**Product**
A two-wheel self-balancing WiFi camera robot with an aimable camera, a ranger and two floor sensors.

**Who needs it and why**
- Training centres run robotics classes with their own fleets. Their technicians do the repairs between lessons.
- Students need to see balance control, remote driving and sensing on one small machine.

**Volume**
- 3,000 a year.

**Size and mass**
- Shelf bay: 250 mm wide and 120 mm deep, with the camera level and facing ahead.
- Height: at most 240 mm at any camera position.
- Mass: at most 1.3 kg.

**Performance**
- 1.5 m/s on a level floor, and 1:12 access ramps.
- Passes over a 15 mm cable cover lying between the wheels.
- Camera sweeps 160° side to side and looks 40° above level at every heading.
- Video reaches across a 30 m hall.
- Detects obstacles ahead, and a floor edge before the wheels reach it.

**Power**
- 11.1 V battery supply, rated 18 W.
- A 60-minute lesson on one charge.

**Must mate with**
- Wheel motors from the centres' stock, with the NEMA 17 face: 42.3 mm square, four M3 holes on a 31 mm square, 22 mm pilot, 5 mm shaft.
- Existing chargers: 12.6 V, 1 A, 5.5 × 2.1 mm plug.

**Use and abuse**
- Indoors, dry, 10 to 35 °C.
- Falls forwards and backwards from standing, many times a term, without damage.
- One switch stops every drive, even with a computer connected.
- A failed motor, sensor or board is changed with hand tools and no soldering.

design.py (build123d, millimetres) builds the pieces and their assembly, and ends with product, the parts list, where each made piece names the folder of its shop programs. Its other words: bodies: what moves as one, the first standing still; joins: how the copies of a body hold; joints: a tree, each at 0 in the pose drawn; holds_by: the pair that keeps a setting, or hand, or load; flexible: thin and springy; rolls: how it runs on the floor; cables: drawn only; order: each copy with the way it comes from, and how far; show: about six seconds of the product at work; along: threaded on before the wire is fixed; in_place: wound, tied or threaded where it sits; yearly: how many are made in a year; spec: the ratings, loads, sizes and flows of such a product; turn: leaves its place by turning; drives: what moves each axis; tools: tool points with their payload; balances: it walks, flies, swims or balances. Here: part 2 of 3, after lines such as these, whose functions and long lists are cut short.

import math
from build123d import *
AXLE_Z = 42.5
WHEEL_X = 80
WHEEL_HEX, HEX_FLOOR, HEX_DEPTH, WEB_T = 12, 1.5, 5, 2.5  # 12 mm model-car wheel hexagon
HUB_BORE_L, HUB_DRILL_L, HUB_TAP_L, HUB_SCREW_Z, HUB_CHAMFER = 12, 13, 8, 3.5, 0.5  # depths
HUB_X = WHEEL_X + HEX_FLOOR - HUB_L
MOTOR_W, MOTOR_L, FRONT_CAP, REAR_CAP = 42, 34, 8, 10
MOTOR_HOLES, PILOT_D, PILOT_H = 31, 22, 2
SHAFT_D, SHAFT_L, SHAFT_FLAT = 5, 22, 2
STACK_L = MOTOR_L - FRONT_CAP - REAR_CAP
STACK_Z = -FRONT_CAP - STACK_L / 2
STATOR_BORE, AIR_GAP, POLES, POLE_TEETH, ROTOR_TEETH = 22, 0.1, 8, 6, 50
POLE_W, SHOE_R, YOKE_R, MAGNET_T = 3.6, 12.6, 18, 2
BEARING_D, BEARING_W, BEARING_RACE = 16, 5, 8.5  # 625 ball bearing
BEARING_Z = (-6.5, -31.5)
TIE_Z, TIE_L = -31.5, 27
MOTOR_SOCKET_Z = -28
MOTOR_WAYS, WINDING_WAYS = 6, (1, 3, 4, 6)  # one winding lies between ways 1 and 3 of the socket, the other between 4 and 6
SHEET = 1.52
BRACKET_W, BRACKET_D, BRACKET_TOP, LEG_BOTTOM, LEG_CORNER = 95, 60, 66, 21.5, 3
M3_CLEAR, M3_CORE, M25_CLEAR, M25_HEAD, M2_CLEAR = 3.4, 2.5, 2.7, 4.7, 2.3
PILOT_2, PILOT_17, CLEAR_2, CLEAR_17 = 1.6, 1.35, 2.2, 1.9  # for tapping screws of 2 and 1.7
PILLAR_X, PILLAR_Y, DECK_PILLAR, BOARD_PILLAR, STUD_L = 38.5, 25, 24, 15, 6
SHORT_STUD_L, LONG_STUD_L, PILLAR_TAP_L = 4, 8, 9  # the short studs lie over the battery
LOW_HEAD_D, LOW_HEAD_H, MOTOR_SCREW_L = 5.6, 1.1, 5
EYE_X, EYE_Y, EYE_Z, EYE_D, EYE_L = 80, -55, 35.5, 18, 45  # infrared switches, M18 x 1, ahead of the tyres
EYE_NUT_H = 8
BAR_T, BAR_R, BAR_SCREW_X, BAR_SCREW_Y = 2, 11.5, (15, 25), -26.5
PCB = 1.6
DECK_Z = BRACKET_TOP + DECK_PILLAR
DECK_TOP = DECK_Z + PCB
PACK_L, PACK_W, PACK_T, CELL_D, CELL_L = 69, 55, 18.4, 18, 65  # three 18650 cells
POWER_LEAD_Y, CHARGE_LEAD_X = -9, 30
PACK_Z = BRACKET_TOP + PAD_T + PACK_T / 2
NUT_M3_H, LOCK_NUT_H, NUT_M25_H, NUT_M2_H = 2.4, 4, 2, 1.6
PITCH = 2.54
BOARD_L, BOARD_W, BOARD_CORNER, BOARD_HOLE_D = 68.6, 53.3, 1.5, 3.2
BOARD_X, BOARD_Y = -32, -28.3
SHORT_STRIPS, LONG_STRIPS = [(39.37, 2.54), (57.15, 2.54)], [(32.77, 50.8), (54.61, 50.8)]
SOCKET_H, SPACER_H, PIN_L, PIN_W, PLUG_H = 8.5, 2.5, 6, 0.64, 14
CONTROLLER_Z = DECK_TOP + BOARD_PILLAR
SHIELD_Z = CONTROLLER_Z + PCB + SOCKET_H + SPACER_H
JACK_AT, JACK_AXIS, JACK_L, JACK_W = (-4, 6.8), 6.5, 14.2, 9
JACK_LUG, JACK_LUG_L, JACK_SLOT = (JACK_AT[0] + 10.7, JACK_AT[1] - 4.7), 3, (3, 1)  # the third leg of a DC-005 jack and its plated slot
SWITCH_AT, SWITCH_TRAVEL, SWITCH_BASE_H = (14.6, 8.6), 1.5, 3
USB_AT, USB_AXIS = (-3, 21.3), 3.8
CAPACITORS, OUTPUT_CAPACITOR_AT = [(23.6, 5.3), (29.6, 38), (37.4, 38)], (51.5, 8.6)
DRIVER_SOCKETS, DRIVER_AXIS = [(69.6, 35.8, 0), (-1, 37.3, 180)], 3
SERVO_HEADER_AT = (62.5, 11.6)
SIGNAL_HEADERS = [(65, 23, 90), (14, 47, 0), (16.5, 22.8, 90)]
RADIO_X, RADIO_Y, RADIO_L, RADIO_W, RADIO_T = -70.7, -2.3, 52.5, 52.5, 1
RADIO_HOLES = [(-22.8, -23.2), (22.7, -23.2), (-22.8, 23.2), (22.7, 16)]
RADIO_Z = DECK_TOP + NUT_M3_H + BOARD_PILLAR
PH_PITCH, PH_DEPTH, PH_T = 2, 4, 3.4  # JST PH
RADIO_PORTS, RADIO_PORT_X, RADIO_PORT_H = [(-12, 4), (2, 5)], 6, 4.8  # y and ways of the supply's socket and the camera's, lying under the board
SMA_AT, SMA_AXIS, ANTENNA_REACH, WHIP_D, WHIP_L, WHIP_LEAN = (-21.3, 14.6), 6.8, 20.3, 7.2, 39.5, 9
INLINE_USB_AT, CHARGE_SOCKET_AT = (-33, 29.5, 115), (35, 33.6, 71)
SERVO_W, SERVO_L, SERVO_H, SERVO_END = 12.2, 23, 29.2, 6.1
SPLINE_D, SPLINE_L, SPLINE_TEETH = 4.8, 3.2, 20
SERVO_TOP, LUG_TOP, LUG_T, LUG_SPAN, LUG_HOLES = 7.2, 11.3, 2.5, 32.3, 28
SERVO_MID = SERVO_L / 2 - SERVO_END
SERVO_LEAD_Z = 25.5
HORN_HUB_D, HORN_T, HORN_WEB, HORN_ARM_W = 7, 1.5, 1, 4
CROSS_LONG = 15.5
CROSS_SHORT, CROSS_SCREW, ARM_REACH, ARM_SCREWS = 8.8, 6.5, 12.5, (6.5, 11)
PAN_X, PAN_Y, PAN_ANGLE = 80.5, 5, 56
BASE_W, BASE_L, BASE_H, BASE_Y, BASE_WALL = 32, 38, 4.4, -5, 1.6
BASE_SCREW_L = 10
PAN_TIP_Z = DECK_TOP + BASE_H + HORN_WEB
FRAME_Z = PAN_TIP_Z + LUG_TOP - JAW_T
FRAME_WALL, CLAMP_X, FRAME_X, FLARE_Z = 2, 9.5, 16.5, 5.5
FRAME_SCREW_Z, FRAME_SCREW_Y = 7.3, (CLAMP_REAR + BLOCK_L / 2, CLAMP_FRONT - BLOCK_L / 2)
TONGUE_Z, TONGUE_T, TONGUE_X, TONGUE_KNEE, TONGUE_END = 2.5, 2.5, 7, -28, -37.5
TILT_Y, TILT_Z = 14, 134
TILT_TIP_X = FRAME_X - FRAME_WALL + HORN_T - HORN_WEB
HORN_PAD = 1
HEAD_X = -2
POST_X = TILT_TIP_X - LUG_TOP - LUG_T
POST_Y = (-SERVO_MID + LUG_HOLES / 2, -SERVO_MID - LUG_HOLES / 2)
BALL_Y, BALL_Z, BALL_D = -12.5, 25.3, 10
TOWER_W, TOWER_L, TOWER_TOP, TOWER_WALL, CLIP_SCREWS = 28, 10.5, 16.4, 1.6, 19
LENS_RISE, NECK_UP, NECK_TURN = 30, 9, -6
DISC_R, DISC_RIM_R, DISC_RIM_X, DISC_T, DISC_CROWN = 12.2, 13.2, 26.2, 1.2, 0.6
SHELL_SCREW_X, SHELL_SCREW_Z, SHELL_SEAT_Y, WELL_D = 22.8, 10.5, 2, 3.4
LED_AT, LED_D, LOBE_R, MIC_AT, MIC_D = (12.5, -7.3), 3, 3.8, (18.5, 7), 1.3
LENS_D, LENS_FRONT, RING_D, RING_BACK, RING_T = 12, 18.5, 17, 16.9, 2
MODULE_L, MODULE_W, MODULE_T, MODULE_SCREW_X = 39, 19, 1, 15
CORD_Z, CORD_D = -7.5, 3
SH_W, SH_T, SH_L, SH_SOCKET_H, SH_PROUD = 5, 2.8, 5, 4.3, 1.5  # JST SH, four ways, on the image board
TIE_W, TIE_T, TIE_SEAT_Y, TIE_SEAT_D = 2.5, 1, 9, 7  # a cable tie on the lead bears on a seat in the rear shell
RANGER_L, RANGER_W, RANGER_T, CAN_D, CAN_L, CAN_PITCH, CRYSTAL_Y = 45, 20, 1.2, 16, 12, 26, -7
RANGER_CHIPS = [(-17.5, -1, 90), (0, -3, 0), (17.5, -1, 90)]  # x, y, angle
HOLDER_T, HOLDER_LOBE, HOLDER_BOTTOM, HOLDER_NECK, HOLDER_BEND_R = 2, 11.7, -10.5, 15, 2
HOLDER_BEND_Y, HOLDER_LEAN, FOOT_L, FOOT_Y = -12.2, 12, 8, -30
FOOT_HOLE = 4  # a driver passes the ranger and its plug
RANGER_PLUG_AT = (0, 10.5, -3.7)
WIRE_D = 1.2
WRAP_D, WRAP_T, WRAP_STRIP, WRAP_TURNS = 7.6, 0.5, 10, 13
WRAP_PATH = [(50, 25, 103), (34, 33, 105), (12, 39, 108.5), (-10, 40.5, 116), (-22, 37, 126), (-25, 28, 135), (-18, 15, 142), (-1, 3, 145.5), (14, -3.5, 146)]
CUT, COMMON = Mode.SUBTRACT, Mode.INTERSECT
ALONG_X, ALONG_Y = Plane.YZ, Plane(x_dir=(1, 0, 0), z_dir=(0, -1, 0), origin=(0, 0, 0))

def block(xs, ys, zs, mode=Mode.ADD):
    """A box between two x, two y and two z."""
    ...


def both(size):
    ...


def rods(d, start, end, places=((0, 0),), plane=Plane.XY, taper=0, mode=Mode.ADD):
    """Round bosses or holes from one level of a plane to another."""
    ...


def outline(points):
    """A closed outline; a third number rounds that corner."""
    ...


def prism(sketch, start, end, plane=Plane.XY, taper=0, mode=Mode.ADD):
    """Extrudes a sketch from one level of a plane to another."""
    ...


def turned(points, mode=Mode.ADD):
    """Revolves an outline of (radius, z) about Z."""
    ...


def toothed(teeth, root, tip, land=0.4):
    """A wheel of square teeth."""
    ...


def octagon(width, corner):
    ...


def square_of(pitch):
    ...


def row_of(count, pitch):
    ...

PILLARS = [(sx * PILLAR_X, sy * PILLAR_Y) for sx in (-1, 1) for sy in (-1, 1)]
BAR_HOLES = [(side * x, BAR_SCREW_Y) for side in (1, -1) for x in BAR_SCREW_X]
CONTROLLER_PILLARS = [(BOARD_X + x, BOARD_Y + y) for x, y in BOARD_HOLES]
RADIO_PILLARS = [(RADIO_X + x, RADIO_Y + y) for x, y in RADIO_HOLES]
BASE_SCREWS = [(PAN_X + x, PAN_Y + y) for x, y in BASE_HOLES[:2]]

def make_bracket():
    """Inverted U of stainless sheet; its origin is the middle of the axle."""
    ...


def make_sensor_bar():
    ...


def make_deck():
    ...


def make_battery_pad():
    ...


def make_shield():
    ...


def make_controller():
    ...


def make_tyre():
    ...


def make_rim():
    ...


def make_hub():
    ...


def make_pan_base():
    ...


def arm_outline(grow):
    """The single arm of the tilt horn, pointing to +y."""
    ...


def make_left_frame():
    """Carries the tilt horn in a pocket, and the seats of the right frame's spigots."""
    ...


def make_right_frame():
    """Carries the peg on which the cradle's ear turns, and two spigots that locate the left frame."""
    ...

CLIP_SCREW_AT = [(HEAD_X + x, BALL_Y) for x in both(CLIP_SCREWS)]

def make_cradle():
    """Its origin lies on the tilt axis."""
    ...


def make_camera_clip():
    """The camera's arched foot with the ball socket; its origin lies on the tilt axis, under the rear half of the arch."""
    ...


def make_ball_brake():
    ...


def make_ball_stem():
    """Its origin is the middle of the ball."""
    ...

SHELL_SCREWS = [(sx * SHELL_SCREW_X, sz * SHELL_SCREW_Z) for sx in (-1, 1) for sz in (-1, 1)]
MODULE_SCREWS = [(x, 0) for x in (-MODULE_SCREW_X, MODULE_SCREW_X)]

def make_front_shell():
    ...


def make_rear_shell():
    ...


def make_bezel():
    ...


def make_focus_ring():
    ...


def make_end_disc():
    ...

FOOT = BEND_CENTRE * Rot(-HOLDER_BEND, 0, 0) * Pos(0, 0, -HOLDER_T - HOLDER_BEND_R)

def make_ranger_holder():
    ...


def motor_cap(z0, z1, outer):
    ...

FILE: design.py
def make_motor_front_cap():
    with BuildPart() as cap:
        add(motor_cap(-FRONT_CAP, 0, -1))
        rods(PILOT_D, 0, PILOT_H)
        turned([(0, PILOT_H), (4.5, PILOT_H), (4.5, BEARING_Z[0] + BEARING_W), (BEARING_D / 2, BEARING_Z[0] + BEARING_W), (BEARING_D / 2, BEARING_Z[0] - 0.5),
                (10, BEARING_Z[0] - 0.5), (10.5, -3), (YOKE_R, -3), (YOKE_R + 0.3, -FRONT_CAP), (0, -FRONT_CAP)], CUT)
        rods(3, -FRONT_CAP, 0, square_of(MOTOR_HOLES), mode=CUT)
    return cap.part


def make_motor_rear_cap():
    inner, seat = REAR_CAP - MOTOR_L, BEARING_Z[1]
    with BuildPart() as cap:
        add(motor_cap(-MOTOR_L, inner, 0))
        turned([(0, -MOTOR_L), (4.5, -MOTOR_L), (4.5, seat - 0.5), (BEARING_D / 2, seat - 0.5), (BEARING_D / 2, seat + BEARING_W + 0.5),
                (10, seat + BEARING_W + 0.5), (10.5, seat + 1), (YOKE_R, seat + 1), (YOKE_R + 0.3, inner), (0, inner)], CUT)
        rods(3.2, -MOTOR_L, inner, square_of(MOTOR_HOLES), mode=CUT)
        rods(5.6, -MOTOR_L, TIE_Z, square_of(MOTOR_HOLES), mode=CUT)
        block(both(16), (YOKE_R - 2, MOTOR_W / 2), (MOTOR_SOCKET_Z - 3, MOTOR_SOCKET_Z + 3), CUT)
    return cap.part


def make_motor_stator():
    """Eight poles of six teeth each."""
    with BuildPart() as stator:
        with BuildSketch():
            add(octagon(MOTOR_W, 6))
            Circle(YOKE_R, mode=CUT)
            with PolarLocations((YOKE_R + STATOR_BORE / 2) / 2 + 0.5, POLES):
                Rectangle(YOKE_R - STATOR_BORE / 2, POLE_W)
            Circle(SHOE_R)
            Circle(STATOR_BORE / 2, mode=CUT)
            with PolarLocations(SHOE_R - 1, POLES, 180 / POLES):
                Rectangle(3, 1.1, mode=CUT)
            for angle in row_of(POLE_TEETH - 1, 360 / ROTOR_TEETH):
                with PolarLocations(STATOR_BORE / 2, POLES, angle):
                    Rectangle(1.2, 0.75, mode=CUT)
            with Locations(*square_of(MOTOR_HOLES)):
                Circle(1.6, mode=CUT)
        extrude(amount=STACK_L / 2, both=True)
    return stator.part


def make_motor_coil():
    with BuildPart() as coil:
        with BuildSketch(ALONG_X.offset(SHOE_R + 0.4)):
            RectangleRounded(POLE_W + 5.4, STACK_L + 7.4, 3)
            Rectangle(POLE_W, STACK_L + 2, mode=CUT)
        extrude(amount=4)
    return coil.part


def make_motor_former():
    """Insulates one end of the stack."""
    with BuildPart() as former:
        turned([(YOKE_R - 0.3, 0), (YOKE_R + 0.2, 0), (YOKE_R - 0.1, 4.2), (YOKE_R - 0.4, 4.2)])
        with PolarLocations(0, POLES):
            block((SHOE_R - 0.6, YOKE_R - 0.1), both(POLE_W), (0, 1))
            block((SHOE_R - 0.6, SHOE_R + 0.3), both(POLE_W + 3), (0, 4))
    return former.part


def make_rotor_cup():
    with BuildPart() as cup:
        tip = STATOR_BORE / 2 - AIR_GAP
        prism(toothed(ROTOR_TEETH, tip - 0.6, tip), 0.3, STACK_L / 2)
        rods(SHAFT_D, 0, STACK_L, mode=CUT)
        rods(18, 0, MAGNET_T / 2, mode=CUT)
    return cup.part


def make_rotor_magnet():
    with BuildPart() as magnet:
        rods(18, *both(MAGNET_T))
        rods(SHAFT_D, *both(MAGNET_T), mode=CUT)
    return magnet.part


def make_motor_shaft():
    with BuildPart() as shaft:
        r, tail = SHAFT_D / 2, BEARING_Z[1] - 0.5
        turned([(0, tail), (r - 0.4, tail), (r, tail + 0.4), (r, 0), (r - 0.01, PILOT_H), (r - 0.01, SHAFT_L - 0.4), (r - 0.4, SHAFT_L), (0, SHAFT_L)])
        block((SHAFT_FLAT, SHAFT_D), both(SHAFT_D), (SHAFT_L - 15, SHAFT_L), CUT)
    return shaft.part


def ring(bore, outside, width):
    with BuildPart() as part:
        rods(outside, 0, width)
        rods(bore, 0, width, mode=CUT)
    return part.part


def make_bearing_outer():
    return ring(BEARING_RACE + 0.1, BEARING_D, BEARING_W)


def make_bearing_inner():
    return ring(SHAFT_D, BEARING_RACE, BEARING_W)


def make_wave_washer():
    return ring(11, BEARING_D - 0.2, 0.5)


def make_motor_socket():
    """JST PH, six ways; the mouth is at the origin and faces +z."""
    with BuildPart() as socket:
        block(both(16), both(6), (-7, 0))
        block(both(13.8), both(4.4), (-4.5, 0), CUT)
    return socket.part


def plug(width, thick, depth, proud):
    """A crimp housing with its grip rim; z = 0 is the socket's mouth."""
    with BuildPart() as housing:
        block(both(width), both(thick), (-depth, proud))
        block(both(width + 1), both(thick + 0.6), (proud - 0.8, proud))
    return housing.part


def make_motor_plug():
    with BuildPart() as housing:
        add(plug(13.8, 4.4, 4.5, 2))
        with Locations(*[(x, 0) for x in row_of(MOTOR_WAYS, PH_PITCH)]):
            block(both(1.4), both(2.4), (1, 2), CUT)
    return housing.part


# ======================================================================== bought: servos
def spline_outline():
    return toothed(SPLINE_TEETH, SPLINE_D / 2 - 0.25, SPLINE_D / 2, 0.3)


def make_servo_case():
    with BuildPart() as case:
        block(both(SERVO_W), (-SERVO_END, SERVO_L - SERVO_END), (-SERVO_H, -SERVO_TOP))
        fillet(case.edges().filter_by(Axis.Z), 0.8)
        block(both(SERVO_W), [SERVO_MID + y for y in both(LUG_SPAN)], (-LUG_TOP - LUG_T, -LUG_TOP))
        rods(SERVO_W - 0.4, -SERVO_TOP, -SPLINE_L)
        rods(5.2, -SERVO_TOP, -SPLINE_L, [(0, 6)])
        rods(2.1, -LUG_TOP - LUG_T, -LUG_TOP, [(0, SERVO_MID + y) for y in both(LUG_HOLES)], mode=CUT)
        turned([(0, -SPLINE_L), (SPLINE_D / 2 + 0.04, -SPLINE_L), (SPLINE_D / 2 + 0.04, -4.4), (5, -4.4), (5, -7), (0, -7)], CUT)
    return case.part


def make_servo_output():
    with BuildPart() as output:
        prism(spline_outline(), -SPLINE_L + 0.2, 0)
        turned([(0, -SPLINE_L + 0.2), (SPLINE_D / 2, -SPLINE_L + 0.2), (SPLINE_D / 2, -4.44), (4.9, -4.44), (4.9, -6.96), (0, -6.96)])
        rods(2, -5.5, 0, mode=CUT)
    return output.part


def horn(arms, holes, hole_d):
    with BuildPart() as part:
        prism(arms, HORN_WEB - HORN_T, HORN_WEB)
        rods(HORN_HUB_D, -SPLINE_L + 0.3, HORN_WEB)
        prism(spline_outline(), -SPLINE_L, 0, mode=CUT)
        rods(2.2, 0, HORN_WEB, mode=CUT)
        rods(hole_d, -1, HORN_WEB, holes, mode=CUT)
    return part.part


def make_cross_horn():
    with BuildSketch() as arms:
        SlotOverall(2 * CROSS_LONG, HORN_ARM_W)
        SlotOverall(2 * CROSS_SHORT, HORN_ARM_W, rotation=90)
    return horn(arms.sketch, [(0, CROSS_SCREW), (0, -CROSS_SCREW)], 1.8)


def make_arm_horn():
    return horn(arm_outline(0), [(0, y) for y in ARM_SCREWS], 1.3)


# ======================================================================== bought: sensors and camera module
def make_eye_barrel():
    """Infrared switch, its face at z = 0."""
    r = EYE_D / 2
    crests = [point for k in range(2, 27) for point in ((r - 0.1, k), (r, k + 0.5))]
    with BuildPart() as barrel:
        turned([(r - 1.5, 2), *crests, (r, EYE_L - 1), (r - 1.5, EYE_L - 1)])
    return barrel.part


def make_eye_window():
    with BuildPart() as window:
        turned([(0, 0), (7.7, 0), (8.3, 0.6), (8.3, 2), (EYE_D / 2 - 1.5, 2), (EYE_D / 2 - 1.5, 4), (0, 4)])
    return window.part


def make_eye_board():
    """Carries the emitter and the receiver."""
    with BuildPart() as board:
        block(both(12), both(1.2), (12, EYE_L - 3))
        rods(5, 4, 12, [(-3.5, 0), (3.5, 0)])
    return board.part


def make_eye_cap():
    with BuildPart() as cap:
        turned([(0, EYE_L - 3), (EYE_D / 2 - 1.5, EYE_L - 3), (EYE_D / 2 - 1.5, EYE_L - 1), (8.4, EYE_L - 1), (8.4, EYE_L), (0, EYE_L)])
        rods(6.6, EYE_L, EYE_L + 7, [(0, 4)], taper=4)
        rods(2.6, EYE_L - 1, EYE_L, [(-2, -4)], mode=CUT)
        with Locations((3.6, -2.4, EYE_L - 0.6)):
            Sphere(1.6)
    return cap.part


def make_eye_nut():
    with BuildPart() as nut:
        prism(toothed(48, BAR_R - 0.4, BAR_R), 0, 4.4)
        with BuildSketch():
            RegularPolygon(10.3, 8, major_radius=False)
        extrude(amount=EYE_NUT_H)
        rods(EYE_D, 0, EYE_NUT_H, mode=CUT)
    return nut.part


def make_ranger_board():
    with BuildPart() as board:
        block(both(RANGER_L), both(RANGER_W), (-RANGER_T, 0))
        rods(1.8, -RANGER_T, 0, [(x, y) for x in both(RANGER_L - 3.6) for y in both(RANGER_W - 3.6)], mode=CUT)
        _, top, depth = RANGER_PLUG_AT
        block(both(4 * PITCH), (top - SPACER_H, top), (depth - PITCH / 2, -RANGER_T))
        for x in row_of(4, PITCH):
            block((x - PIN_W / 2, x + PIN_W / 2), (top, top + PIN_L), (depth - PIN_W / 2, depth + PIN_W / 2))
    return board.part


def leaded_chip(length, width, height, leads, pitch):
    """A small-outline package with its two rows of legs."""
    with BuildPart() as package:
        add(chip(length, width, height))
        with Locations(*[(x, 0) for x in row_of(leads, pitch)]):
            block(both(0.4 * pitch), both(width + 2), (0, height / 2))
    return package.part


def make_ranger_chip():
    return leaded_chip(8.7, 3.9, 1.5, 7, PITCH / 2)


def make_ranger_joint():
    """The soldered end of a header pin."""
    with BuildPart() as joint:
        turned([(0, 0), (0.8, 0), (0.3, 0.8), (0.3, 1.3), (0, 1.3)])
    return joint.part


def make_ranger_can():
    with BuildPart() as can:
        turned([(0, 0), (CAN_D / 2, 0), (CAN_D / 2, CAN_L, 0.6), (CAN_D / 2 - 1.5, CAN_L), (CAN_D / 2 - 1.5, 6), (0, 6)])
    return can.part


def make_ranger_mesh():
    with BuildPart() as mesh:
        rods(CAN_D - 3, 6, CAN_L - 1.2)
    return mesh.part


def make_ranger_crystal():
    with BuildPart() as crystal:
        with BuildSketch():
            SlotOverall(10.4, 3.8)
        extrude(amount=3.5)
        fillet(crystal.faces().sort_by(Axis.Z)[-1].edges(), 0.5)
    return crystal.part


def make_image_board():
    """Sensor board with its M12 lens holder, microphone, and the socket of its lead."""
    with BuildPart() as board:
        block(both(MODULE_L), (-MODULE_T, 0), both(MODULE_W))
        block(both(14), (-4.5, -MODULE_T), both(14))
        rods(14, MODULE_T, 11.3, plane=ALONG_Y)
        rods(LENS_D, 4, 12, plane=ALONG_Y, mode=CUT)
        rods(CLEAR_17, 0, MODULE_T, MODULE_SCREWS, ALONG_Y, mode=CUT)
        rods(4, MODULE_T, 3, [(MIC_AT[0] - 2, MIC_AT[1] - 1)], ALONG_Y)
        rods(2.4, MODULE_T, 9, [LED_AT], ALONG_Y)
        block(both(SH_W + 1), (0, SH_SOCKET_H), [CORD_Z + z for z in both(SH_T + 1)])
        block(both(SH_W), (SH_SOCKET_H + SH_PROUD - SH_L, SH_SOCKET_H), [CORD_Z + z for z in both(SH_T)], CUT)
    return board.part


def make_image_plug():
    """z = 0 is the socket's mouth."""
    with BuildPart() as housing:
        block(both(SH_W), both(SH_T), (SH_PROUD - SH_L, SH_PROUD))
    return housing.part


def make_lead_tie():
    """Drawn tight on the camera's lead and cut off at its head."""
    r = CORD_D / 2
    with BuildPart() as tie:
        rods(CORD_D + 2 * TIE_T, -TIE_W, 0)
        block(both(4), (-r - 3.5, -r - TIE_T / 2), (-TIE_W, 0))
        rods(CORD_D, -TIE_W, 0, mode=CUT)
    return tie.part


def make_lens():
    with BuildPart() as lens:
        turned([(0, 5.5), (LENS_D / 2, 5.5), (LENS_D / 2, LENS_FRONT), (LENS_D / 2 - 0.6, LENS_FRONT), (3.8, LENS_FRONT - 1), (3.6, LENS_FRONT - 1.8),
                (2, LENS_FRONT - 1.2, 4), (0, LENS_FRONT - 1.1)])
    return lens.part


def make_camera_lamp():
    with BuildPart() as lamp:
        rods(LED_D, 9, 15)
        fillet(lamp.faces().sort_by(Axis.Z)[-1].edges(), 1.3)
    return lamp.part


# ======================================================================== bought: battery, radio and connectors
def make_pack_sleeve():
    with BuildPart() as sleeve:
        with BuildSketch(ALONG_X):
            SlotOverall(PACK_W, PACK_T)
        extrude(amount=PACK_L / 2, both=True)
        fillet(sleeve.faces().filter_by(Axis.X).edges(), 1)
        with BuildSketch(ALONG_X):
            SlotOverall(PACK_W - PACK_T + CELL_D, CELL_D)
        extrude(amount=PACK_L / 2 - 1, both=True, mode=CUT)
        rods(4, -PACK_L / 2, 1 - PACK_L / 2, [(POWER_LEAD_Y, 0)], ALONG_X, mode=CUT)
        rods(4, -PACK_W / 2, 0, [(CHARGE_LEAD_X, 0)], ALONG_Y, mode=CUT)
    return sleeve.part


def make_pack_cells():
    """Three cells, welded in series by nickel strips."""
    pitch = (PACK_W - PACK_T) / 2
    with BuildPart() as cells:
        rods(CELL_D, 0.2, CELL_L - 0.2, [(y, 0) for y in row_of(3, pitch)], ALONG_X)
        block((0, 0.2), (-pitch - 3, 3), both(7))
        block((CELL_L - 0.2, CELL_L), (-3, pitch + 3), both(7))
    return cells.part


def make_pack_board():
    with BuildPart() as board:
        with BuildSketch(ALONG_X.offset(CELL_L - PACK_L / 2 + 1)):
            SlotOverall(PACK_W - PACK_T + CELL_D, CELL_D)
        extrude(amount=PACK_L - CELL_L - 2)
    return board.part


def make_radio_board():
    with BuildPart() as board:
        with BuildSketch():
            RectangleRounded(RADIO_L, RADIO_W, 2)
        extrude(amount=RADIO_T)
        rods(BOARD_HOLE_D, 0, RADIO_T, RADIO_HOLES, mode=CUT)
        for y, ways in RADIO_PORTS:
            with Locations((RADIO_PORT_X, y, -RADIO_PORT_H / 2)):
                block((-6, 0), both(ways * PH_PITCH + 1.6), both(RADIO_PORT_H))
                block((-PH_DEPTH, 0), both(ways * PH_PITCH), both(PH_T), CUT)
    return board.part


def chip(length, width, height):
    with BuildPart() as package:
        block(both(length), both(width), (0, height))
        chamfer(package.faces().sort_by(Axis.Z)[-1].edges(), 0.2)
    return package.part


def make_radio_processor():
    return chip(13, 13, 1.6)


def make_radio_memory():
    return leaded_chip(22, 10, 1.2, 27, 0.8)


def make_radio_port():
    """Mini USB B, its mouth toward +x."""
    with BuildPart() as port:
        block((-9, 0), both(7.7), (0, 4))
        block((-7, 0), both(6.9), (0.5, 3.6), CUT)
    return port.part


def make_radio_plug():
    return plug(RADIO_PORTS[0][1] * PH_PITCH, PH_T, PH_DEPTH, 2)


def make_host_plug():
    return plug(RADIO_PORTS[1][1] * PH_PITCH, PH_T, PH_DEPTH, 2)

def make_sma_socket():
    """Right-angle SMA, 1/4-36; the origin is on its axis, which points to -x."""
    with BuildPart() as socket:
        block(both(6.4), both(6.4), both(6.4))
        fillet(socket.edges(), 0.6)
        rods(4.6, -SMA_AXIS, 0)
        block(both(6), both(6), (-SMA_AXIS, 1.6 - SMA_AXIS))
        rods(5.4, -6, 0, plane=ALONG_X)
        rods(6.35, -12, -6, plane=ALONG_X)
    return socket.part


def make_antenna_elbow():
    with BuildPart() as elbow:
        with BuildSketch(ALONG_X.offset(-9.5)):
            RegularPolygon(4, 6, major_radius=False)
        extrude(amount=-5.5)
        rods(7.6, -9.5, -7, plane=ALONG_X)
        rods(5.6, -ANTENNA_REACH, -15, plane=ALONG_X)
        block([x - ANTENNA_REACH for x in both(6.6)], both(6.6), both(6.4))
        rods(6.35, -12, -7, plane=ALONG_X, mode=CUT)
    return elbow.part


def make_antenna_whip():
    r = WHIP_D / 2
    with BuildPart() as whip:
        turned([(0, 0), (r, 0), (r, WHIP_L - 7), (r - 0.3, WHIP_L - 6.7), (r, WHIP_L - 6.4), (r, WHIP_L - 3.6), (r - 0.3, WHIP_L - 3.3), (r - 0.1, WHIP_L, 2.4), (0, WHIP_L)])
    return whip.part


def contacts(columns, rows):
    return [(x, y) for x in row_of(columns, PITCH) for y in row_of(rows, PITCH)]


def pin_strip(columns, rows=1):
    with BuildPart() as strip:
        block(both(columns * PITCH), both(rows * PITCH), (0, SPACER_H))
        with Locations(*[(x, y) for x in row_of(columns - 1, PITCH) for y in both(rows * PITCH)]):
            block(both(0.5), both(0.6), (0, SPACER_H), CUT)
        with Locations(*contacts(columns, rows)):
            block(both(PIN_W), both(PIN_W), (SPACER_H, SPACER_H + PIN_L))
    return strip.part


def socket_strip(ways, height):
    """Its holes open at z = 0."""
    with BuildPart() as strip:
        block(both(ways * PITCH), both(PITCH - 0.1), (0, height))
        with Locations(*contacts(ways, 1)):
            block(both(PIN_W), both(PIN_W), (0, PIN_L + 0.5), CUT)
    return strip.part


def make_short_socket_strip():
    return socket_strip(6, SOCKET_H)


def make_long_socket_strip():
    return socket_strip(8, SOCKET_H)


def make_short_pin_strip():
    return pin_strip(6)


def make_long_pin_strip():
    return pin_strip(8)


def make_servo_header():
    return pin_strip(3, 4)


def make_signal_header():
    return pin_strip(4)


def make_three_way_plug():
    return socket_strip(3, PLUG_H)


def make_four_way_plug():
    with BuildPart() as housing:
        add(socket_strip(4, PLUG_H))
        with Locations(*[(x, y) for x in row_of(3, PITCH) for y in both(PITCH)]):
            block(both(0.3), both(0.7), (0, PLUG_H), CUT)
    return housing.part


def make_power_jack():
    """5.5 x 2.1 barrel jack, its mouth at x = 0 toward -x."""
    with BuildPart() as jack:
        block((0, 3.5), both(JACK_W), (0, 11))
        block((0, JACK_L), both(JACK_W), (0, JACK_AXIS))
        rods(8, 0, JACK_L, [(0, JACK_AXIS)], ALONG_X)
        rods(5.5, 0, 9, [(0, JACK_AXIS)], ALONG_X, mode=CUT)
    return jack.part


def make_jack_terminal():
    """The centre pin's riveted end, and its lug."""
    with BuildPart() as terminal:
        rods(3.4, 0, 0.3, [(0, JACK_AXIS)], ALONG_X)
        block((0, 0.3), both(2.4), (0, JACK_AXIS))
        rods(1.2, 0.1, 0.3, [(0, JACK_AXIS)], ALONG_X, mode=CUT)
    return terminal.part


def make_jack_contact():
    """The lug of the sleeve's contact, on the jack's flank."""
    with BuildPart() as contact:
        block(both(2), (-0.3, 0), (-JACK_LUG_L, 5.5))
    return contact.part


def strain_relief(start, ribs, r0, r1):
    """The outline of a ribbed, tapering sleeve, as (radius, z)."""
    points = []
    for k in range(ribs):
        r, z = r0 + (r1 - r0) * k / (ribs - 1), start + 3 * k
        points += [(r - 1, z), (r - 1, z + 0.8), (r, z + 0.8), (r - 0.15, z + 3)]
    return points + [(0, start + 3 * ribs)]


def make_power_plug():
    with BuildPart() as body:
        turned([(0, -9), (2.75, -9), (2.75, 2), (4.9, 2, 0.6), (4.9, 12), (4.6, 18), *strain_relief(18, 5, 4.5, 3)])
        # dimpled grip
        with Locations(*[Rot(0, 0, angle) * Pos(4.9, 0, 9 + z) for angle in range(0, 360, 20) for z in row_of(4, 1.3)]):
            Box(0.6, 0.7, 0.7, mode=CUT)
    return body.part


def make_charge_socket():
    with BuildPart() as body:
        turned([(0, 10), (2.8, 10), (2.8, 0), (5.4, 0, 1), (5.4, 20), (4.8, 21), (4.5, 25), *strain_relief(25, 5, 4.2, 3.2)])
        with PolarLocations(5.5, 8):
            block(both(1), both(5), (1.5, 18), CUT)
        rods(2, 1.5, 10)
    return body.part


def make_usb_socket():
    """USB A, its mouth at x = 0 toward -x."""
    with BuildPart() as socket:
        block((0, 14), both(13.2), (0, USB_AXIS + 2.9))
        block((0, 9), both(12), [USB_AXIS + z for z in both(4.5)], CUT)
    return socket.part


def usb_grip(start, length, width, tail):
    """A moulded USB grip along z, flat in y."""
    with BuildPart() as grip:
        prism(outline([(-width / 2, start), (width / 2, start), (width / 2, start + length * 0.6), (tail / 2, start + length),
                       (-tail / 2, start + length), (-width / 2, start + length * 0.6)]), *both(7.6), ALONG_Y)
        chamfer(grip.edges().filter_by(Axis.Y, reverse=True), 1)
    return grip.part


def make_usb_plug():
    with BuildPart() as body:
        block(both(12), both(4.5), (-9, 2.5))
        add(usb_grip(2.5, 18, 15, 13))
        rods(5.6, 20.5, 24.5)
    return body.part


def make_camera_plug():
    with BuildPart() as body:
        block(both(12), both(4.5), (-9, 3.5))
        add(usb_grip(3.5, 35, 16.5, 10))
        with Locations(*[(x, 0, 7.5 + 4 * k) for x in both(16.5) for k in range(4)]):
            Cylinder(0.9, 5, rotation=(90, 0, 0))
    return body.part


def make_camera_socket():
    with BuildPart() as body:
        add(usb_grip(0, 30, 16.5, 10))
        block(both(12), both(4.5), (0, 9), CUT)
    return body.part


def make_switch_body():
    with BuildPart() as body:
        block(both(7), both(7), (SWITCH_BASE_H, 6.8))
        block(both(5), both(5), (4.8 - SWITCH_TRAVEL, 6), CUT)
        block(both(4.1), both(4.1), (6, 6.8), CUT)
    return body.part


def make_switch_base():
    with BuildPart() as base:
        block(both(7), both(7), (0, SWITCH_BASE_H))
    return base.part


def make_switch_button():
    """Latched down."""
    with BuildPart() as button:
        block(both(4.9), both(4.9), (4.8 - SWITCH_TRAVEL, 6 - SWITCH_TRAVEL))
        block(both(4), both(4), (6 - SWITCH_TRAVEL, 8.8))
        block(both(1.6), both(2.6), (8.8, 10))
        block(both(2.2), both(2.6), (10, 11.6))
    return button.part


def make_capacitor():
    with BuildPart() as can:
        prism(octagon(6.6, 0.8), 0, 1.2)
        turned([(0, 1.2), (3.15, 1.2), (3.15, 2), (2.85, 2.4), (3.15, 2.8), (3.15, 7.9, 0.5), (0, 7.9)])
    return can.part


def make_driver_socket():
    """JST XH, four ways, lying down; its mouth at x = 0 toward +x."""
    with BuildPart() as socket:
        block((-7, 0), both(12.4), (0, 2 * DRIVER_AXIS))
        block((-5.5, 0), both(10.8), [DRIVER_AXIS + z for z in both(4.2)], CUT)
    return socket.part


def make_driver_plug():
    return plug(10.8, 4.2, 5.5, 2)


def wrap_planes(count):
    """Planes along the wrapped part of the loom, which don't twist."""
    path, across, planes = Edge.make_spline([Vector(p) for p in WRAP_PATH]), Vector(0, 0, 1), []
    for k in range(count + 1):
        way = path.tangent_at(k / count)
        across = (across - way * across.dot(way)).normalized()
        planes.append(Plane(path.position_at(k / count), x_dir=across, z_dir=way))
    return planes


def make_spiral_wrap():
    per_turn = 12
    with BuildPart() as wrap:
        for k, plane in enumerate(wrap_planes(WRAP_TURNS * per_turn)):
            radial = plane.x_dir.rotate(Axis((0, 0, 0), plane.z_dir), k * 360 / per_turn)
            with BuildSketch(Plane(plane.origin + radial * (WRAP_D - WRAP_T) / 2, x_dir=plane.z_dir, z_dir=plane.z_dir.cross(radial))):
                Rectangle(WRAP_STRIP, WRAP_T)
        loft()
    return wrap.part


# ======================================================================== standard parts
def pan_screw(d, length, head_d, head_h, point):
    with BuildPart() as screw:
        turned([(0, -length), (d * (0.1 if point > d / 2 else 0.38), -length), (d / 2, point - length), (d / 2, 0), (head_d / 2, 0),
                (head_d / 2, head_h * 0.42), (head_d * 0.29, head_h), (0, head_h)])
        with BuildSketch(Plane.XY.offset(head_h)):
            Rectangle(head_d * 0.5, d * 0.22)
            Rectangle(d * 0.22, head_d * 0.5)
        extrude(amount=-head_h * 0.6, mode=CUT)
    return screw.part


def make_screw(d, length):
    """ISO 7045."""
    return pan_screw(d, length, *{2: (4, 1.6), 3: (5.6, 2.4), 4: (8, 3.1)}[d], 0.12 * d)


def make_tapping_screw(d, length):
    return pan_screw(d, length, 1.9 * d, 0.83 * d, 0.8 * d)


def make_button_screw():
    """ISO 7380 M3 x 8."""
    with BuildPart() as screw:
        turned([(0, -8), (1.15, -8), (1.5, -7.64), (1.5, 0), (2.85, 0), (2.85, 0.25), (2.6, 0.66), (1.3, 1.65), (0, 1.65)])
        with BuildSketch(Plane.XY.offset(1.65)):
            RegularPolygon(1, 6, major_radius=False)
        extrude(amount=-1.1, mode=CUT)
    return screw.part


def make_base_screw():
    """ISO 7046 M2.5; its origin is the top of the head."""
    r, head = 2.5 / 2, M25_HEAD / 2
    with BuildPart() as screw:
        turned([(0, -BASE_SCREW_L), (r - 0.3, -BASE_SCREW_L), (r, 0.3 - BASE_SCREW_L), (r, r - head), (head, 0), (0, 0)])
        with BuildSketch():
            Rectangle(2.6, 0.55)
            Rectangle(0.55, 2.6)
        extrude(amount=-0.8, mode=CUT)
    return screw.part


def make_nut(d, flats, height):
    with BuildPart() as nut:
        with BuildSketch():
            RegularPolygon(flats / 2, 6, major_radius=False)
        extrude(amount=height)
        rods(d, 0, height, mode=CUT)
    return nut.part


def make_lock_nut():
    """ISO 10511 M3."""
    with BuildPart() as nut:
        add(make_nut(3, 5.5, NUT_M3_H))
        turned([(1.5, NUT_M3_H), (2.6, NUT_M3_H), (2.6, LOCK_NUT_H - 0.4), (2.2, LOCK_NUT_H), (1.5, LOCK_NUT_H)])
    return nut.part


def make_pillar(length, stud):
    """Nylon M3 spacer, tapped at z = 0, with a stud at its other end."""
    with BuildPart() as pillar:
        with BuildSketch():
            RegularPolygon(2.75, 6, major_radius=False)
        extrude(amount=length)
        turned([(0, length), (1.5, length), (1.5, length + stud - 0.4), (1.1, length + stud), (0, length + stud)])
        rods(3, 0, PILLAR_TAP_L, mode=CUT)
    return pillar.part


# ======================================================================== places
DOWN, TO_X, TO_FRONT, TO_REAR = Rot(180, 0, 0), Rot(0, 90, 0), Rot(90, 0, 0), Rot(-90, 0, 0)
SIDES = [Pos(0, 0, AXLE_Z) * Rot(0, 0, turn) * TO_X for turn in (0, 180)]  # left, right: z runs out along the axle, x down
MOTORS = [side * Pos(0, 0, BRACKET_W / 2 - SHEET) * Rot(0, 0, 180) for side in SIDES]
ROTORS = [motor * Rot(0, 0, 180) for motor in MOTORS]
MOTOR_SOCKETS = [motor * Pos(0, MOTOR_W / 2 + 4.5, MOTOR_SOCKET_Z) * TO_REAR for motor in MOTORS]
HUBS = [side * Pos(0, 0, HUB_X) for side in SIDES]
WHEELS = [side * Pos(0, 0, WHEEL_X) for side in SIDES]
EYES = [Pos(side * EYE_X, EYE_Y, EYE_Z) for side in (1, -1)]
PACK = Pos(0, 0, PACK_Z)
CONTROLLER, SHIELD = Pos(BOARD_X, BOARD_Y, CONTROLLER_Z), Pos(BOARD_X, BOARD_Y, SHIELD_Z)
ON_SHIELD = SHIELD * Pos(0, 0, PCB)
STRIP_JOINT = SHIELD * Pos(0, 0, -SPACER_H)
POWER_PLUG = ON_SHIELD * Pos(*JACK_AT, JACK_AXIS) * Rot(0, -90, 0)
USB_PLUG = ON_SHIELD * Pos(*USB_AT, USB_AXIS) * Rot(0, -90, 0) * Rot(0, 0, 90)
DRIVERS = [ON_SHIELD * Pos(x, y) * Rot(0, 0, turn) for x, y, turn in DRIVER_SOCKETS]
DRIVER_PLUGS = [at * Pos(0, 0, DRIVER_AXIS) * TO_X * Rot(0, 0, 90) for at in DRIVERS]
SERVO_PLUGS = [ON_SHIELD * Pos(*SERVO_HEADER_AT) * Pos(0, y, SPACER_H) for y in row_of(4, PITCH)]  # pan, tilt, left eye, right eye
SIGNALS = [ON_SHIELD * Pos(x, y) * Rot(0, 0, turn) for x, y, turn in SIGNAL_HEADERS]
RADIO = Pos(RADIO_X, RADIO_Y, RADIO_Z)
ON_RADIO = RADIO * Pos(0, 0, RADIO_T)
RADIO_PLUGS = [RADIO * Pos(RADIO_PORT_X, y, -RADIO_PORT_H / 2) * TO_X * Rot(0, 0, 90) for y, _ in RADIO_PORTS]
SMA = ON_RADIO * Pos(*SMA_AT, SMA_AXIS)
ELBOW = SMA * Rot(-WHIP_LEAN, 0, 0)
CAMERA_PLUG, CAMERA_SOCKET = Pos(INLINE_USB_AT) * Rot(0, -90, 0), Pos(INLINE_USB_AT) * TO_X
CHARGE_SOCKET = Pos(CHARGE_SOCKET_AT) * Rot(0, -90, 0)
BASE = Pos(PAN_X, PAN_Y, DECK_TOP)
PAN_OUTPUT = Pos(PAN_X, PAN_Y, PAN_TIP_Z) * DOWN
HEAD = Pos(PAN_X, PAN_Y, 0) * Rot(0, 0, PAN_ANGLE)
PAN_SERVO = HEAD * Pos(0, 0, PAN_TIP_Z) * DOWN
FRAMES = HEAD * Pos(0, 0, FRAME_Z)
TILT = HEAD * Pos(0, TILT_Y, TILT_Z)
TILT_SERVO = TILT * Location(Plane((TILT_TIP_X, 0, 0), x_dir=(0, 0, 1), z_dir=(1, 0, 0)))
BALL = TILT * Pos(HEAD_X, BALL_Y, BALL_Z) * Rot(-NECK_UP, 0, 0) * Rot(0, 0, NECK_TURN)
CAMERA = BALL * Pos(0, 0, LENS_RISE)
IMAGE_PLUG = CAMERA * Pos(0, SH_SOCKET_H, CORD_Z) * TO_REAR
ON_TONGUE = FRAMES * Pos(0, FOOT_Y, TONGUE_Z + TONGUE_T)
RANGER = ON_TONGUE * FOOT.inverse()
RANGER_PLUGS = [RANGER * Pos(RANGER_PLUG_AT) * TO_REAR, SIGNALS[0] * Pos(0, 0, SPACER_H)]

if __name__ == "__main__":
    m3x5, m3x8, m2x5, m2x8 = make_screw(3, 5), make_screw(3, 8), make_screw(2, 5), make_screw(2, 8)
    m3_nut, m2_nut, base_nut, base_screw = make_nut(3, 5.5, NUT_M3_H), make_nut(2, 4, NUT_M2_H), make_nut(2.5, 5, NUT_M25_H), make_base_screw()
    small_tapping, shell_screw, lug_screw, frame_screw = make_tapping_screw(1.7, 5), make_tapping_screw(1.7, 6), make_tapping_screw(2, 6.5), make_tapping_screw(2, 16)
    clip_screw, wheel_screw, tie_screw, bar_screw = make_tapping_screw(2, 6), make_screw(4, 8), pan_screw(3, TIE_L, 5.4, 2.2, 0.4), make_button_screw()
    deck_pillar, controller_pillar, radio_pillar = make_pillar(DECK_PILLAR, STUD_L), make_pillar(BOARD_PILLAR, SHORT_STUD_L), make_pillar(BOARD_PILLAR, LONG_STUD_L)
    lock_nut, arm_screw, motor_screw = make_lock_nut(), make_tapping_screw(1.7, 4), pan_screw(3, MOTOR_SCREW_L, LOW_HEAD_D, LOW_HEAD_H, 0.4)
    tyre, rim, hub, disc = make_tyre(), make_rim(), make_hub(), make_end_disc()
    front_cap, rear_cap, stator, coil, former = make_motor_front_cap(), make_motor_rear_cap(), make_motor_stator(), make_motor_coil(), make_motor_former()
    cup, magnet, shaft, outer_ring, inner_ring = make_rotor_cup(), make_rotor_magnet(), make_motor_shaft(), make_bearing_outer(), make_bearing_inner()
    washer, motor_socket, motor_plug = make_wave_washer(), make_motor_socket(), make_motor_plug()
    eye_barrel, eye_window, eye_board, eye_cap, eye_nut = make_eye_barrel(), make_eye_window(), make_eye_board(), make_eye_cap(), make_eye_nut()
    servo_case, servo_output, can, mesh = make_servo_case(), make_servo_output(), make_ranger_can(), make_ranger_mesh()
    short_socket, long_socket, short_pins, long_pins = make_short_socket_strip(), make_long_socket_strip(), make_short_pin_strip(), make_long_pin_strip()
    capacitor, driver_socket, driver_plug, signal_header = make_capacitor(), make_driver_socket(), make_driver_plug(), make_signal_header()
    three_way, four_way, nylon_nut = make_three_way_plug(), make_four_way_plug(), make_nut(3, 5.5, NUT_M3_H)
    ranger_chip, ranger_joint = make_ranger_chip(), make_ranger_joint()
    assembly = Compound(children=[
        Pos(0, 0, AXLE_Z) * make_bracket(),  # Motor bracket-1
        Pos(0, 0, BRACKET_TOP) * make_sensor_bar(),  # Sensor bar-1
        *[Pos(x, y, BRACKET_TOP + BAR_T) * bar_screw for x, y in BAR_HOLES],  # Bar screw
        *[Pos(x, y, BRACKET_TOP - SHEET) * DOWN * lock_nut for x, y in BAR_HOLES],  # Bar nut
        *[Pos(x, y, BRACKET_TOP) * Rot(0, 0, 30) * deck_pillar for x, y in PILLARS],  # Deck pillar
        *[Pos(x, y, BRACKET_TOP - SHEET) * DOWN * m3x8 for x, y in PILLARS],  # Pillar screw
        Pos(0, 0, DECK_Z) * make_deck(),  # Deck-1
        *[Pos(x, y, DECK_TOP) * m3_nut for x, y in PILLARS],  # Deck nut
        Pos(0, 0, BRACKET_TOP) * make_battery_pad(),  # Battery pad-1
        PACK * make_pack_sleeve(),  # Battery sleeve-1
        PACK * Pos(1 - PACK_L / 2, 0, 0) * make_pack_cells(),  # Battery cells-1
        PACK * make_pack_board(),  # Battery protection-1
        CHARGE_SOCKET * make_charge_socket(),  # Charge socket-1

        *[at * front_cap for at in MOTORS],  # Motor front cap
        *[at * rear_cap for at in MOTORS],  # Motor rear cap
        *[at * Pos(0, 0, STACK_Z) * stator for at in MOTORS],  # Motor stator
        *[at * Pos(0, 0, STACK_Z) * Rot(0, 0, k * 360 / POLES) * coil for at in MOTORS for k in range(POLES)],  # Motor coil
        *[at * Pos(0, 0, STACK_Z) * Rot(turn, 0, 0) * Pos(0, 0, STACK_L / 2) * former for at in MOTORS for turn in (0, 180)],  # Coil former
        *[at * Pos(x, y, TIE_Z) * DOWN * tie_screw for at in MOTORS for x, y in square_of(MOTOR_HOLES)],  # Motor tie screw
        *[at * Pos(0, 0, z) * outer_ring for at in MOTORS for z in BEARING_Z],  # Motor bearing outer ring
        *[at * Pos(0, 0, BEARING_Z[1] - 0.5) * washer for at in MOTORS],  # Motor preload washer
        *[at * motor_socket for at in MOTOR_SOCKETS],  # Motor socket
        *[at * shaft for at in ROTORS],  # Motor shaft
        *[at * Pos(0, 0, STACK_Z) * turn * cup for at in ROTORS for turn in (Rot(0, 0, 0), DOWN * Rot(0, 0, 180 / ROTOR_TEETH))],  # Rotor cup
        *[at * Pos(0, 0, STACK_Z) * magnet for at in ROTORS],  # Rotor magnet
        *[at * Pos(0, 0, z) * inner_ring for at in ROTORS for z in BEARING_Z],  # Motor bearing inner ring
        *[at * Pos(x, y, SHEET) * motor_screw for at in MOTORS for x, y in square_of(MOTOR_HOLES)],  # Motor screw
        *[at * motor_plug for at in MOTOR_SOCKETS],  # Motor plug
        *[at * hub for at in HUBS],  # Hub
        *[at * Pos(SHAFT_FLAT + 5, 0, HUB_SCREW_Z) * TO_X * m3x5 for at in HUBS],  # Hub screw
        *[at * rim for at in WHEELS],  # Rim
        *[at * tyre for at in WHEELS],  # Tyre
        *[at * Pos(0, 0, HEX_FLOOR + WEB_T) * wheel_screw for at in WHEELS],  # Wheel screw

        *[at * eye_barrel for at in EYES],  # Infrared barrel
        *[at * eye_window for at in EYES],  # Infrared window
        *[at * eye_board for at in EYES],  # Infrared board
        *[at * eye_cap for at in EYES],  # Infrared cap
        *[Pos(side * EYE_X, EYE_Y, z) * turn * eye_nut for z, turn in ((BRACKET_TOP + BAR_T, Rot(0, 0, 0)), (BRACKET_TOP, DOWN)) for side in (1, -1)],  # Infrared nut

        *[Pos(x, y, CONTROLLER_Z) * DOWN * controller_pillar for x, y in CONTROLLER_PILLARS],  # Controller pillar
        *[Pos(x, y, RADIO_Z) * DOWN * radio_pillar for x, y in RADIO_PILLARS],  # Radio pillar
        *[Pos(x, y, DECK_TOP) * m3_nut for x, y in RADIO_PILLARS],  # Spacer nut
        *[Pos(x, y, DECK_Z - NUT_M3_H) * m3_nut for x, y in RADIO_PILLARS],  # Pillar nut
        *[Pos(x, y, DECK_Z - NUT_M3_H) * nylon_nut for x, y in CONTROLLER_PILLARS],  # Controller nut
        *[Pos(x, y, z) * m3x8 for z, places in ((CONTROLLER_Z + PCB, CONTROLLER_PILLARS), (RADIO_Z + RADIO_T, RADIO_PILLARS)) for x, y in places],  # Board screw
        CONTROLLER * make_controller(),  # Controller-1
        *[STRIP_JOINT * Pos(x, y) * DOWN * short_socket for x, y in SHORT_STRIPS],  # Short socket strip
        *[STRIP_JOINT * Pos(x, y) * DOWN * long_socket for x, y in LONG_STRIPS],  # Long socket strip
        SHIELD * make_shield(),  # Shield-1
        *[SHIELD * Pos(x, y) * DOWN * short_pins for x, y in SHORT_STRIPS],  # Short pin strip
        *[SHIELD * Pos(x, y) * DOWN * long_pins for x, y in LONG_STRIPS],  # Long pin strip
        ON_SHIELD * Pos(*JACK_AT) * make_power_jack(),  # Power jack-1
        ON_SHIELD * Pos(*JACK_AT) * Pos(JACK_L, 0) * make_jack_terminal(),  # Jack terminal-1
        ON_SHIELD * Pos(JACK_LUG[0], JACK_AT[1] - JACK_W / 2) * make_jack_contact(),  # Jack contact-1
        POWER_PLUG * make_power_plug(),  # Power plug-1
        ON_SHIELD * Pos(*SWITCH_AT) * make_switch_body(),  # Power switch-1
        ON_SHIELD * Pos(*SWITCH_AT) * make_switch_base(),  # Switch base-1
        ON_SHIELD * Pos(*SWITCH_AT) * make_switch_button(),  # Switch button-1
        ON_SHIELD * Pos(*USB_AT) * make_usb_socket(),  # USB socket-1
        USB_PLUG * make_usb_plug(),  # USB plug-1
        *[ON_SHIELD * Pos(x, y) * capacitor for x, y in CAPACITORS],  # Capacitor
        ON_SHIELD * Pos(*OUTPUT_CAPACITOR_AT) * make_capacitor(),  # Output capacitor-1
        *[at * driver_socket for at in DRIVERS],  # Driver socket
        *[at * driver_plug for at in DRIVER_PLUGS],  # Driver plug
        ON_SHIELD * Pos(*SERVO_HEADER_AT) * make_servo_header(),  # Servo header-1
        *[at * signal_header for at in SIGNALS],  # Signal header
        *[at * three_way for at in SERVO_PLUGS],  # Three-way plug
        *[at * four_way for at in RANGER_PLUGS],  # Four-way plug
        RADIO * make_radio_board(),  # Radio board-1
        ON_RADIO * Pos(-3, 5) * make_radio_processor(),  # Radio processor-1
        ON_RADIO * Pos(-3, -18) * make_radio_memory(),  # Radio memory-1
        ON_RADIO * Pos(RADIO_L / 2, -14) * make_radio_port(),  # Radio service port-1
        SMA * make_sma_socket(),  # Antenna socket-1
        ELBOW * make_antenna_elbow(),  # Antenna elbow-1
        ELBOW * Pos(-ANTENNA_REACH, 0, 3.2) * make_antenna_whip(),  # Antenna whip-1
        RADIO_PLUGS[0] * make_radio_plug(),  # Radio plug-1
        RADIO_PLUGS[1] * make_host_plug(),  # Host plug-1
        CAMERA_PLUG * make_camera_plug(),  # Camera plug-1
        CAMERA_SOCKET * make_camera_socket(),  # Camera socket-1
        make_spiral_wrap(),  # Spiral wrap-1

        BASE * make_pan_base(),  # Pan base-1
        *[Pos(x, y, DECK_TOP + BASE_H) * base_screw for x, y in BASE_SCREWS],  # Base screw
        *[Pos(x, y, DECK_Z - NUT_M25_H) * base_nut for x, y in BASE_SCREWS],  # Base nut
        PAN_OUTPUT * make_cross_horn(),  # Cross horn-1
        *[BASE * Pos(0, y, BASE_H + HORN_T) * small_tapping for y in (CROSS_SCREW, -CROSS_SCREW)],  # Cross horn screw
        *[at * servo_case for at in (PAN_SERVO, TILT_SERVO)],  # Servo case
        *[at * servo_output for at in (PAN_OUTPUT, TILT_SERVO)],  # Servo output
        *[at * Pos(0, 0, HORN_WEB) * m2x5 for at in (PAN_OUTPUT, TILT_SERVO)],  # Spline screw
        FRAMES * make_left_frame(),  # Left frame-1
        FRAMES * make_right_frame(),  # Right frame-1
        *[FRAMES * Pos(CLAMP_X, y, FRAME_SCREW_Z) * TO_X * frame_screw for y in FRAME_SCREW_Y],  # Frame screw
        TILT_SERVO * make_arm_horn(),  # Arm horn-1
        *[TILT * Pos(FRAME_X + HORN_PAD, -y, 0) * TO_X * arm_screw for y in ARM_SCREWS],  # Arm horn screw
        RANGER * make_ranger_holder(),  # Ranger holder-1
        ON_TONGUE * Pos(0, -FOOT_HOLE, HOLDER_T) * m2x8,  # Holder screw-1
        ON_TONGUE * Pos(0, -FOOT_HOLE, -TONGUE_T - NUT_M2_H) * m2_nut,  # Holder nut-1
        RANGER * make_ranger_board(),  # Ranger board-1
        *[RANGER * Pos(x, 0) * can for x in both(CAN_PITCH)],  # Ranger transducer
        *[RANGER * Pos(x, 0) * mesh for x in both(CAN_PITCH)],  # Ranger diaphragm
        RANGER * Pos(0, CRYSTAL_Y) * make_ranger_crystal(),  # Ranger crystal-1
        *[RANGER * Pos(x, y, -RANGER_T) * Rot(0, 0, turn) * DOWN * ranger_chip for x, y, turn in RANGER_CHIPS],  # Ranger chip
        *[RANGER * Pos(x, RANGER_W / 2 - 1.3) * ranger_joint for x in row_of(4, PITCH)],  # Ranger pin
        TILT * make_cradle(),  # Cradle-1
        *[TILT * Pos(POST_X + LUG_T, y, 0) * TO_X * lug_screw for y in POST_Y],  # Lug screw
        TILT * Pos(HEAD_X, 0, 0) * make_camera_clip(),  # Camera clip-1
        *[TILT * Pos(x, y, TOWER_TOP - TOWER_WALL) * DOWN * clip_screw for x, y in CLIP_SCREW_AT],  # Clip screw
        TILT * Pos(HEAD_X, BALL_Y, TOWER_TOP) * make_ball_brake(),  # Ball brake-1
        BALL * make_ball_stem(),  # Ball stem-1

        CAMERA * make_front_shell(),  # Front shell-1
        CAMERA * make_rear_shell(),  # Rear shell-1
        *[CAMERA * Pos(x, SHELL_SEAT_Y, z) * TO_REAR * shell_screw for x, z in SHELL_SCREWS],  # Shell screw
        CAMERA * make_bezel(),  # Bezel-1
        *[CAMERA * Rot(0, turn, 0) * Pos(0, 0, DISC_RIM_X) * disc for turn in (90, -90)],  # End disc
        CAMERA * make_image_board(),  # Image board-1
        CAMERA * Pos(LED_AT[0], 0, LED_AT[1]) * TO_FRONT * make_camera_lamp(),  # Camera lamp-1
        *[CAMERA * Pos(x, 0, z) * TO_REAR * small_tapping for x, z in MODULE_SCREWS],  # Image board screw
        IMAGE_PLUG * make_image_plug(),  # Image plug-1
        CAMERA * Pos(0, TIE_SEAT_Y, CORD_Z) * TO_REAR * make_lead_tie(),  # Lead tie-1
        CAMERA * TO_FRONT * make_lens(),  # Lens-1
        CAMERA * TO_FRONT * Pos(0, 0, RING_BACK) * make_focus_ring(),  # Focus ring-1
    ])


# ======================================================================== leads
def point(at, *local):
    return (at * Pos(*local)).position


def way(at, *local):
    return (at * Pos(*local)).position - at.position


def lead(d, finish, stations, first, last):
    """A cable through (body, point) stations, which leaves along first and arrives along last."""
    spots = [Vector(p) for _, p in stations]
    ways = [first, *[(c - b).normalized() + (b - a).normalized() for a, b, c in zip(spots, spots[1:], spots[2:])], last]
    return {"d": d, "finish": finish, "through": [[body, list(p), list(Vector(w).normalized())] for (body, _), p, w in zip(stations, spots, ways)]}


def ribbon(colours, stations, first, last, starts=None):
    """Wires side by side through (body, point, step from wire to wire) stations; starts are their places, in steps, in a first plug that has empty ways."""
    row = row_of(len(colours), 1)
    return [lead(WIRE_D, colour + " plastic", [(body, Vector(p) + Vector(step) * (k if n else start)) for n, (body, p, step) in enumerate(stations)], first, last)
            for colour, k, start in zip(colours, row, starts or row)]


def on_chassis(*stations):
    return [("chassis", *station) if len(tuple(station)) == 2 else ("chassis", station) for station in stations]


def in_wrap(level):
    mouth, *others = wrap_planes(WRAP_TURNS)
    return [("chassis", plane.from_local_coords((level, 0, 0)), plane.y_dir * WIRE_D) for plane in (mouth.offset(-WRAP_STRIP / 2), *others)]


def on_head(body, at, spot, step):
    return (body, point(at, *spot), way(at, *step))


MOTOR_WIRES, SERVO_WIRES, RANGER_WIRES = ("red", "blue", "green", "black"), ("orange", "red", "brown"), ("black", "white", "grey", "purple")
UP, FALL, FLAT_X, FLAT_Y, FLAT_Z = (0, 0, 1), (0, 0, -1), (WIRE_D, 0, 0), (0, WIRE_D, 0), (0, 0, WIRE_D)
BACK_X, BACK_Y, BACK_Z = (-WIRE_D, 0, 0), (0, -WIRE_D, 0), (0, 0, -WIRE_D)
PLUG_TOPS = [point(at, 0, 0, PLUG_H) for at in SERVO_PLUGS]
HEAD_REAR = way(HEAD, 0, 1, 0)
WINDINGS = [row_of(MOTOR_WAYS, 1)[k - 1] for k in WINDING_WAYS]

LEADS = [
    *ribbon(MOTOR_WIRES, on_chassis((point(MOTOR_SOCKETS[0], 0, 0, 2), (0, 0, -2)), ((22, -33.5, 49), (0.9, 0, -1.2)), ((30, -27.5, 55.5), (0.7, -0.6, -0.8)), ((34.8, -20.4, 62.3), (0.2, -1.1, -0.4)),
                                    ((36.3, -18.8, 66), BACK_Y), ((39.5, -15, 71.5), BACK_Y), ((41, -6, 82), BACK_Y), ((41.5, -2, 91), BACK_Y), ((41.5, 3, 100), BACK_Y),
                                    ((42.4, 7.5, 111), (0, -1.6, 0)), ((43.3, 7.5, 120.5), (0, -2.3, 0)), (point(DRIVER_PLUGS[0], 0, 0, 2), (0, -2.5, 0))), (0, -1, 0), (-1, 0, 0), WINDINGS),
    *ribbon(MOTOR_WIRES, on_chassis((point(MOTOR_SOCKETS[1], 0, 0, 2), (0, 0, -2)), ((-20, 32.5, 48), (-1, 1, -1.5)), ((-23, 29, 56), BACK_X), ((-24, 26.3, 62.5), BACK_X),
                                    ((-25.6, 24.4, 66.3), (-1.1, 0.4, 0)), ((-29, 21.4, 67.1), (-0.8, 0.9, 0)), ((-35, 18.8, 66.8), (-0.3, 1.2, 0)), ((-40.5, 16, 70.5), FLAT_Y), ((-41.5, 5, 84), FLAT_Y),
                                    ((-41, 2.5, 94), FLAT_Y), ((-41, 6, 106), FLAT_Y), ((-41, 8, 116), FLAT_Y), ((-39.6, 9, 122), (0, 2, 0)), (point(DRIVER_PLUGS[1], 0, 0, 2), (0, 2.5, 0))), (0, 1, 0), (1, 0, 0), WINDINGS),
    *ribbon(SERVO_WIRES, [on_head("pan", PAN_SERVO, (0, -SERVO_END, -SERVO_LEAD_Z), FLAT_X), on_head("pan", HEAD, (-1, 13, 119), FLAT_X), on_head("pan", HEAD, (-4, 23, 109), FLAT_X),
                          *in_wrap(-WIRE_D), *on_chassis(((21, -9, 145), FLAT_Y), ((27, -17, 147), FLAT_X), (PLUG_TOPS[0], (PITCH, 0, 0)))], HEAD_REAR, FALL),
    *ribbon(SERVO_WIRES, [on_head("tilt", TILT_SERVO, (0, -SERVO_END, -SERVO_LEAD_Z), FLAT_X), on_head("tilt", TILT, (-11.5, 14, -2), FLAT_Z), on_head("pan", HEAD, (-11, 25, 117), FLAT_X),
                          on_head("pan", HEAD, (-5, 29, 110), FLAT_X), *in_wrap(WIRE_D), *on_chassis(((22, -8, 150), FLAT_Y), ((29, -15, 153), FLAT_X), (PLUG_TOPS[1], (PITCH, 0, 0)))], HEAD_REAR, FALL),
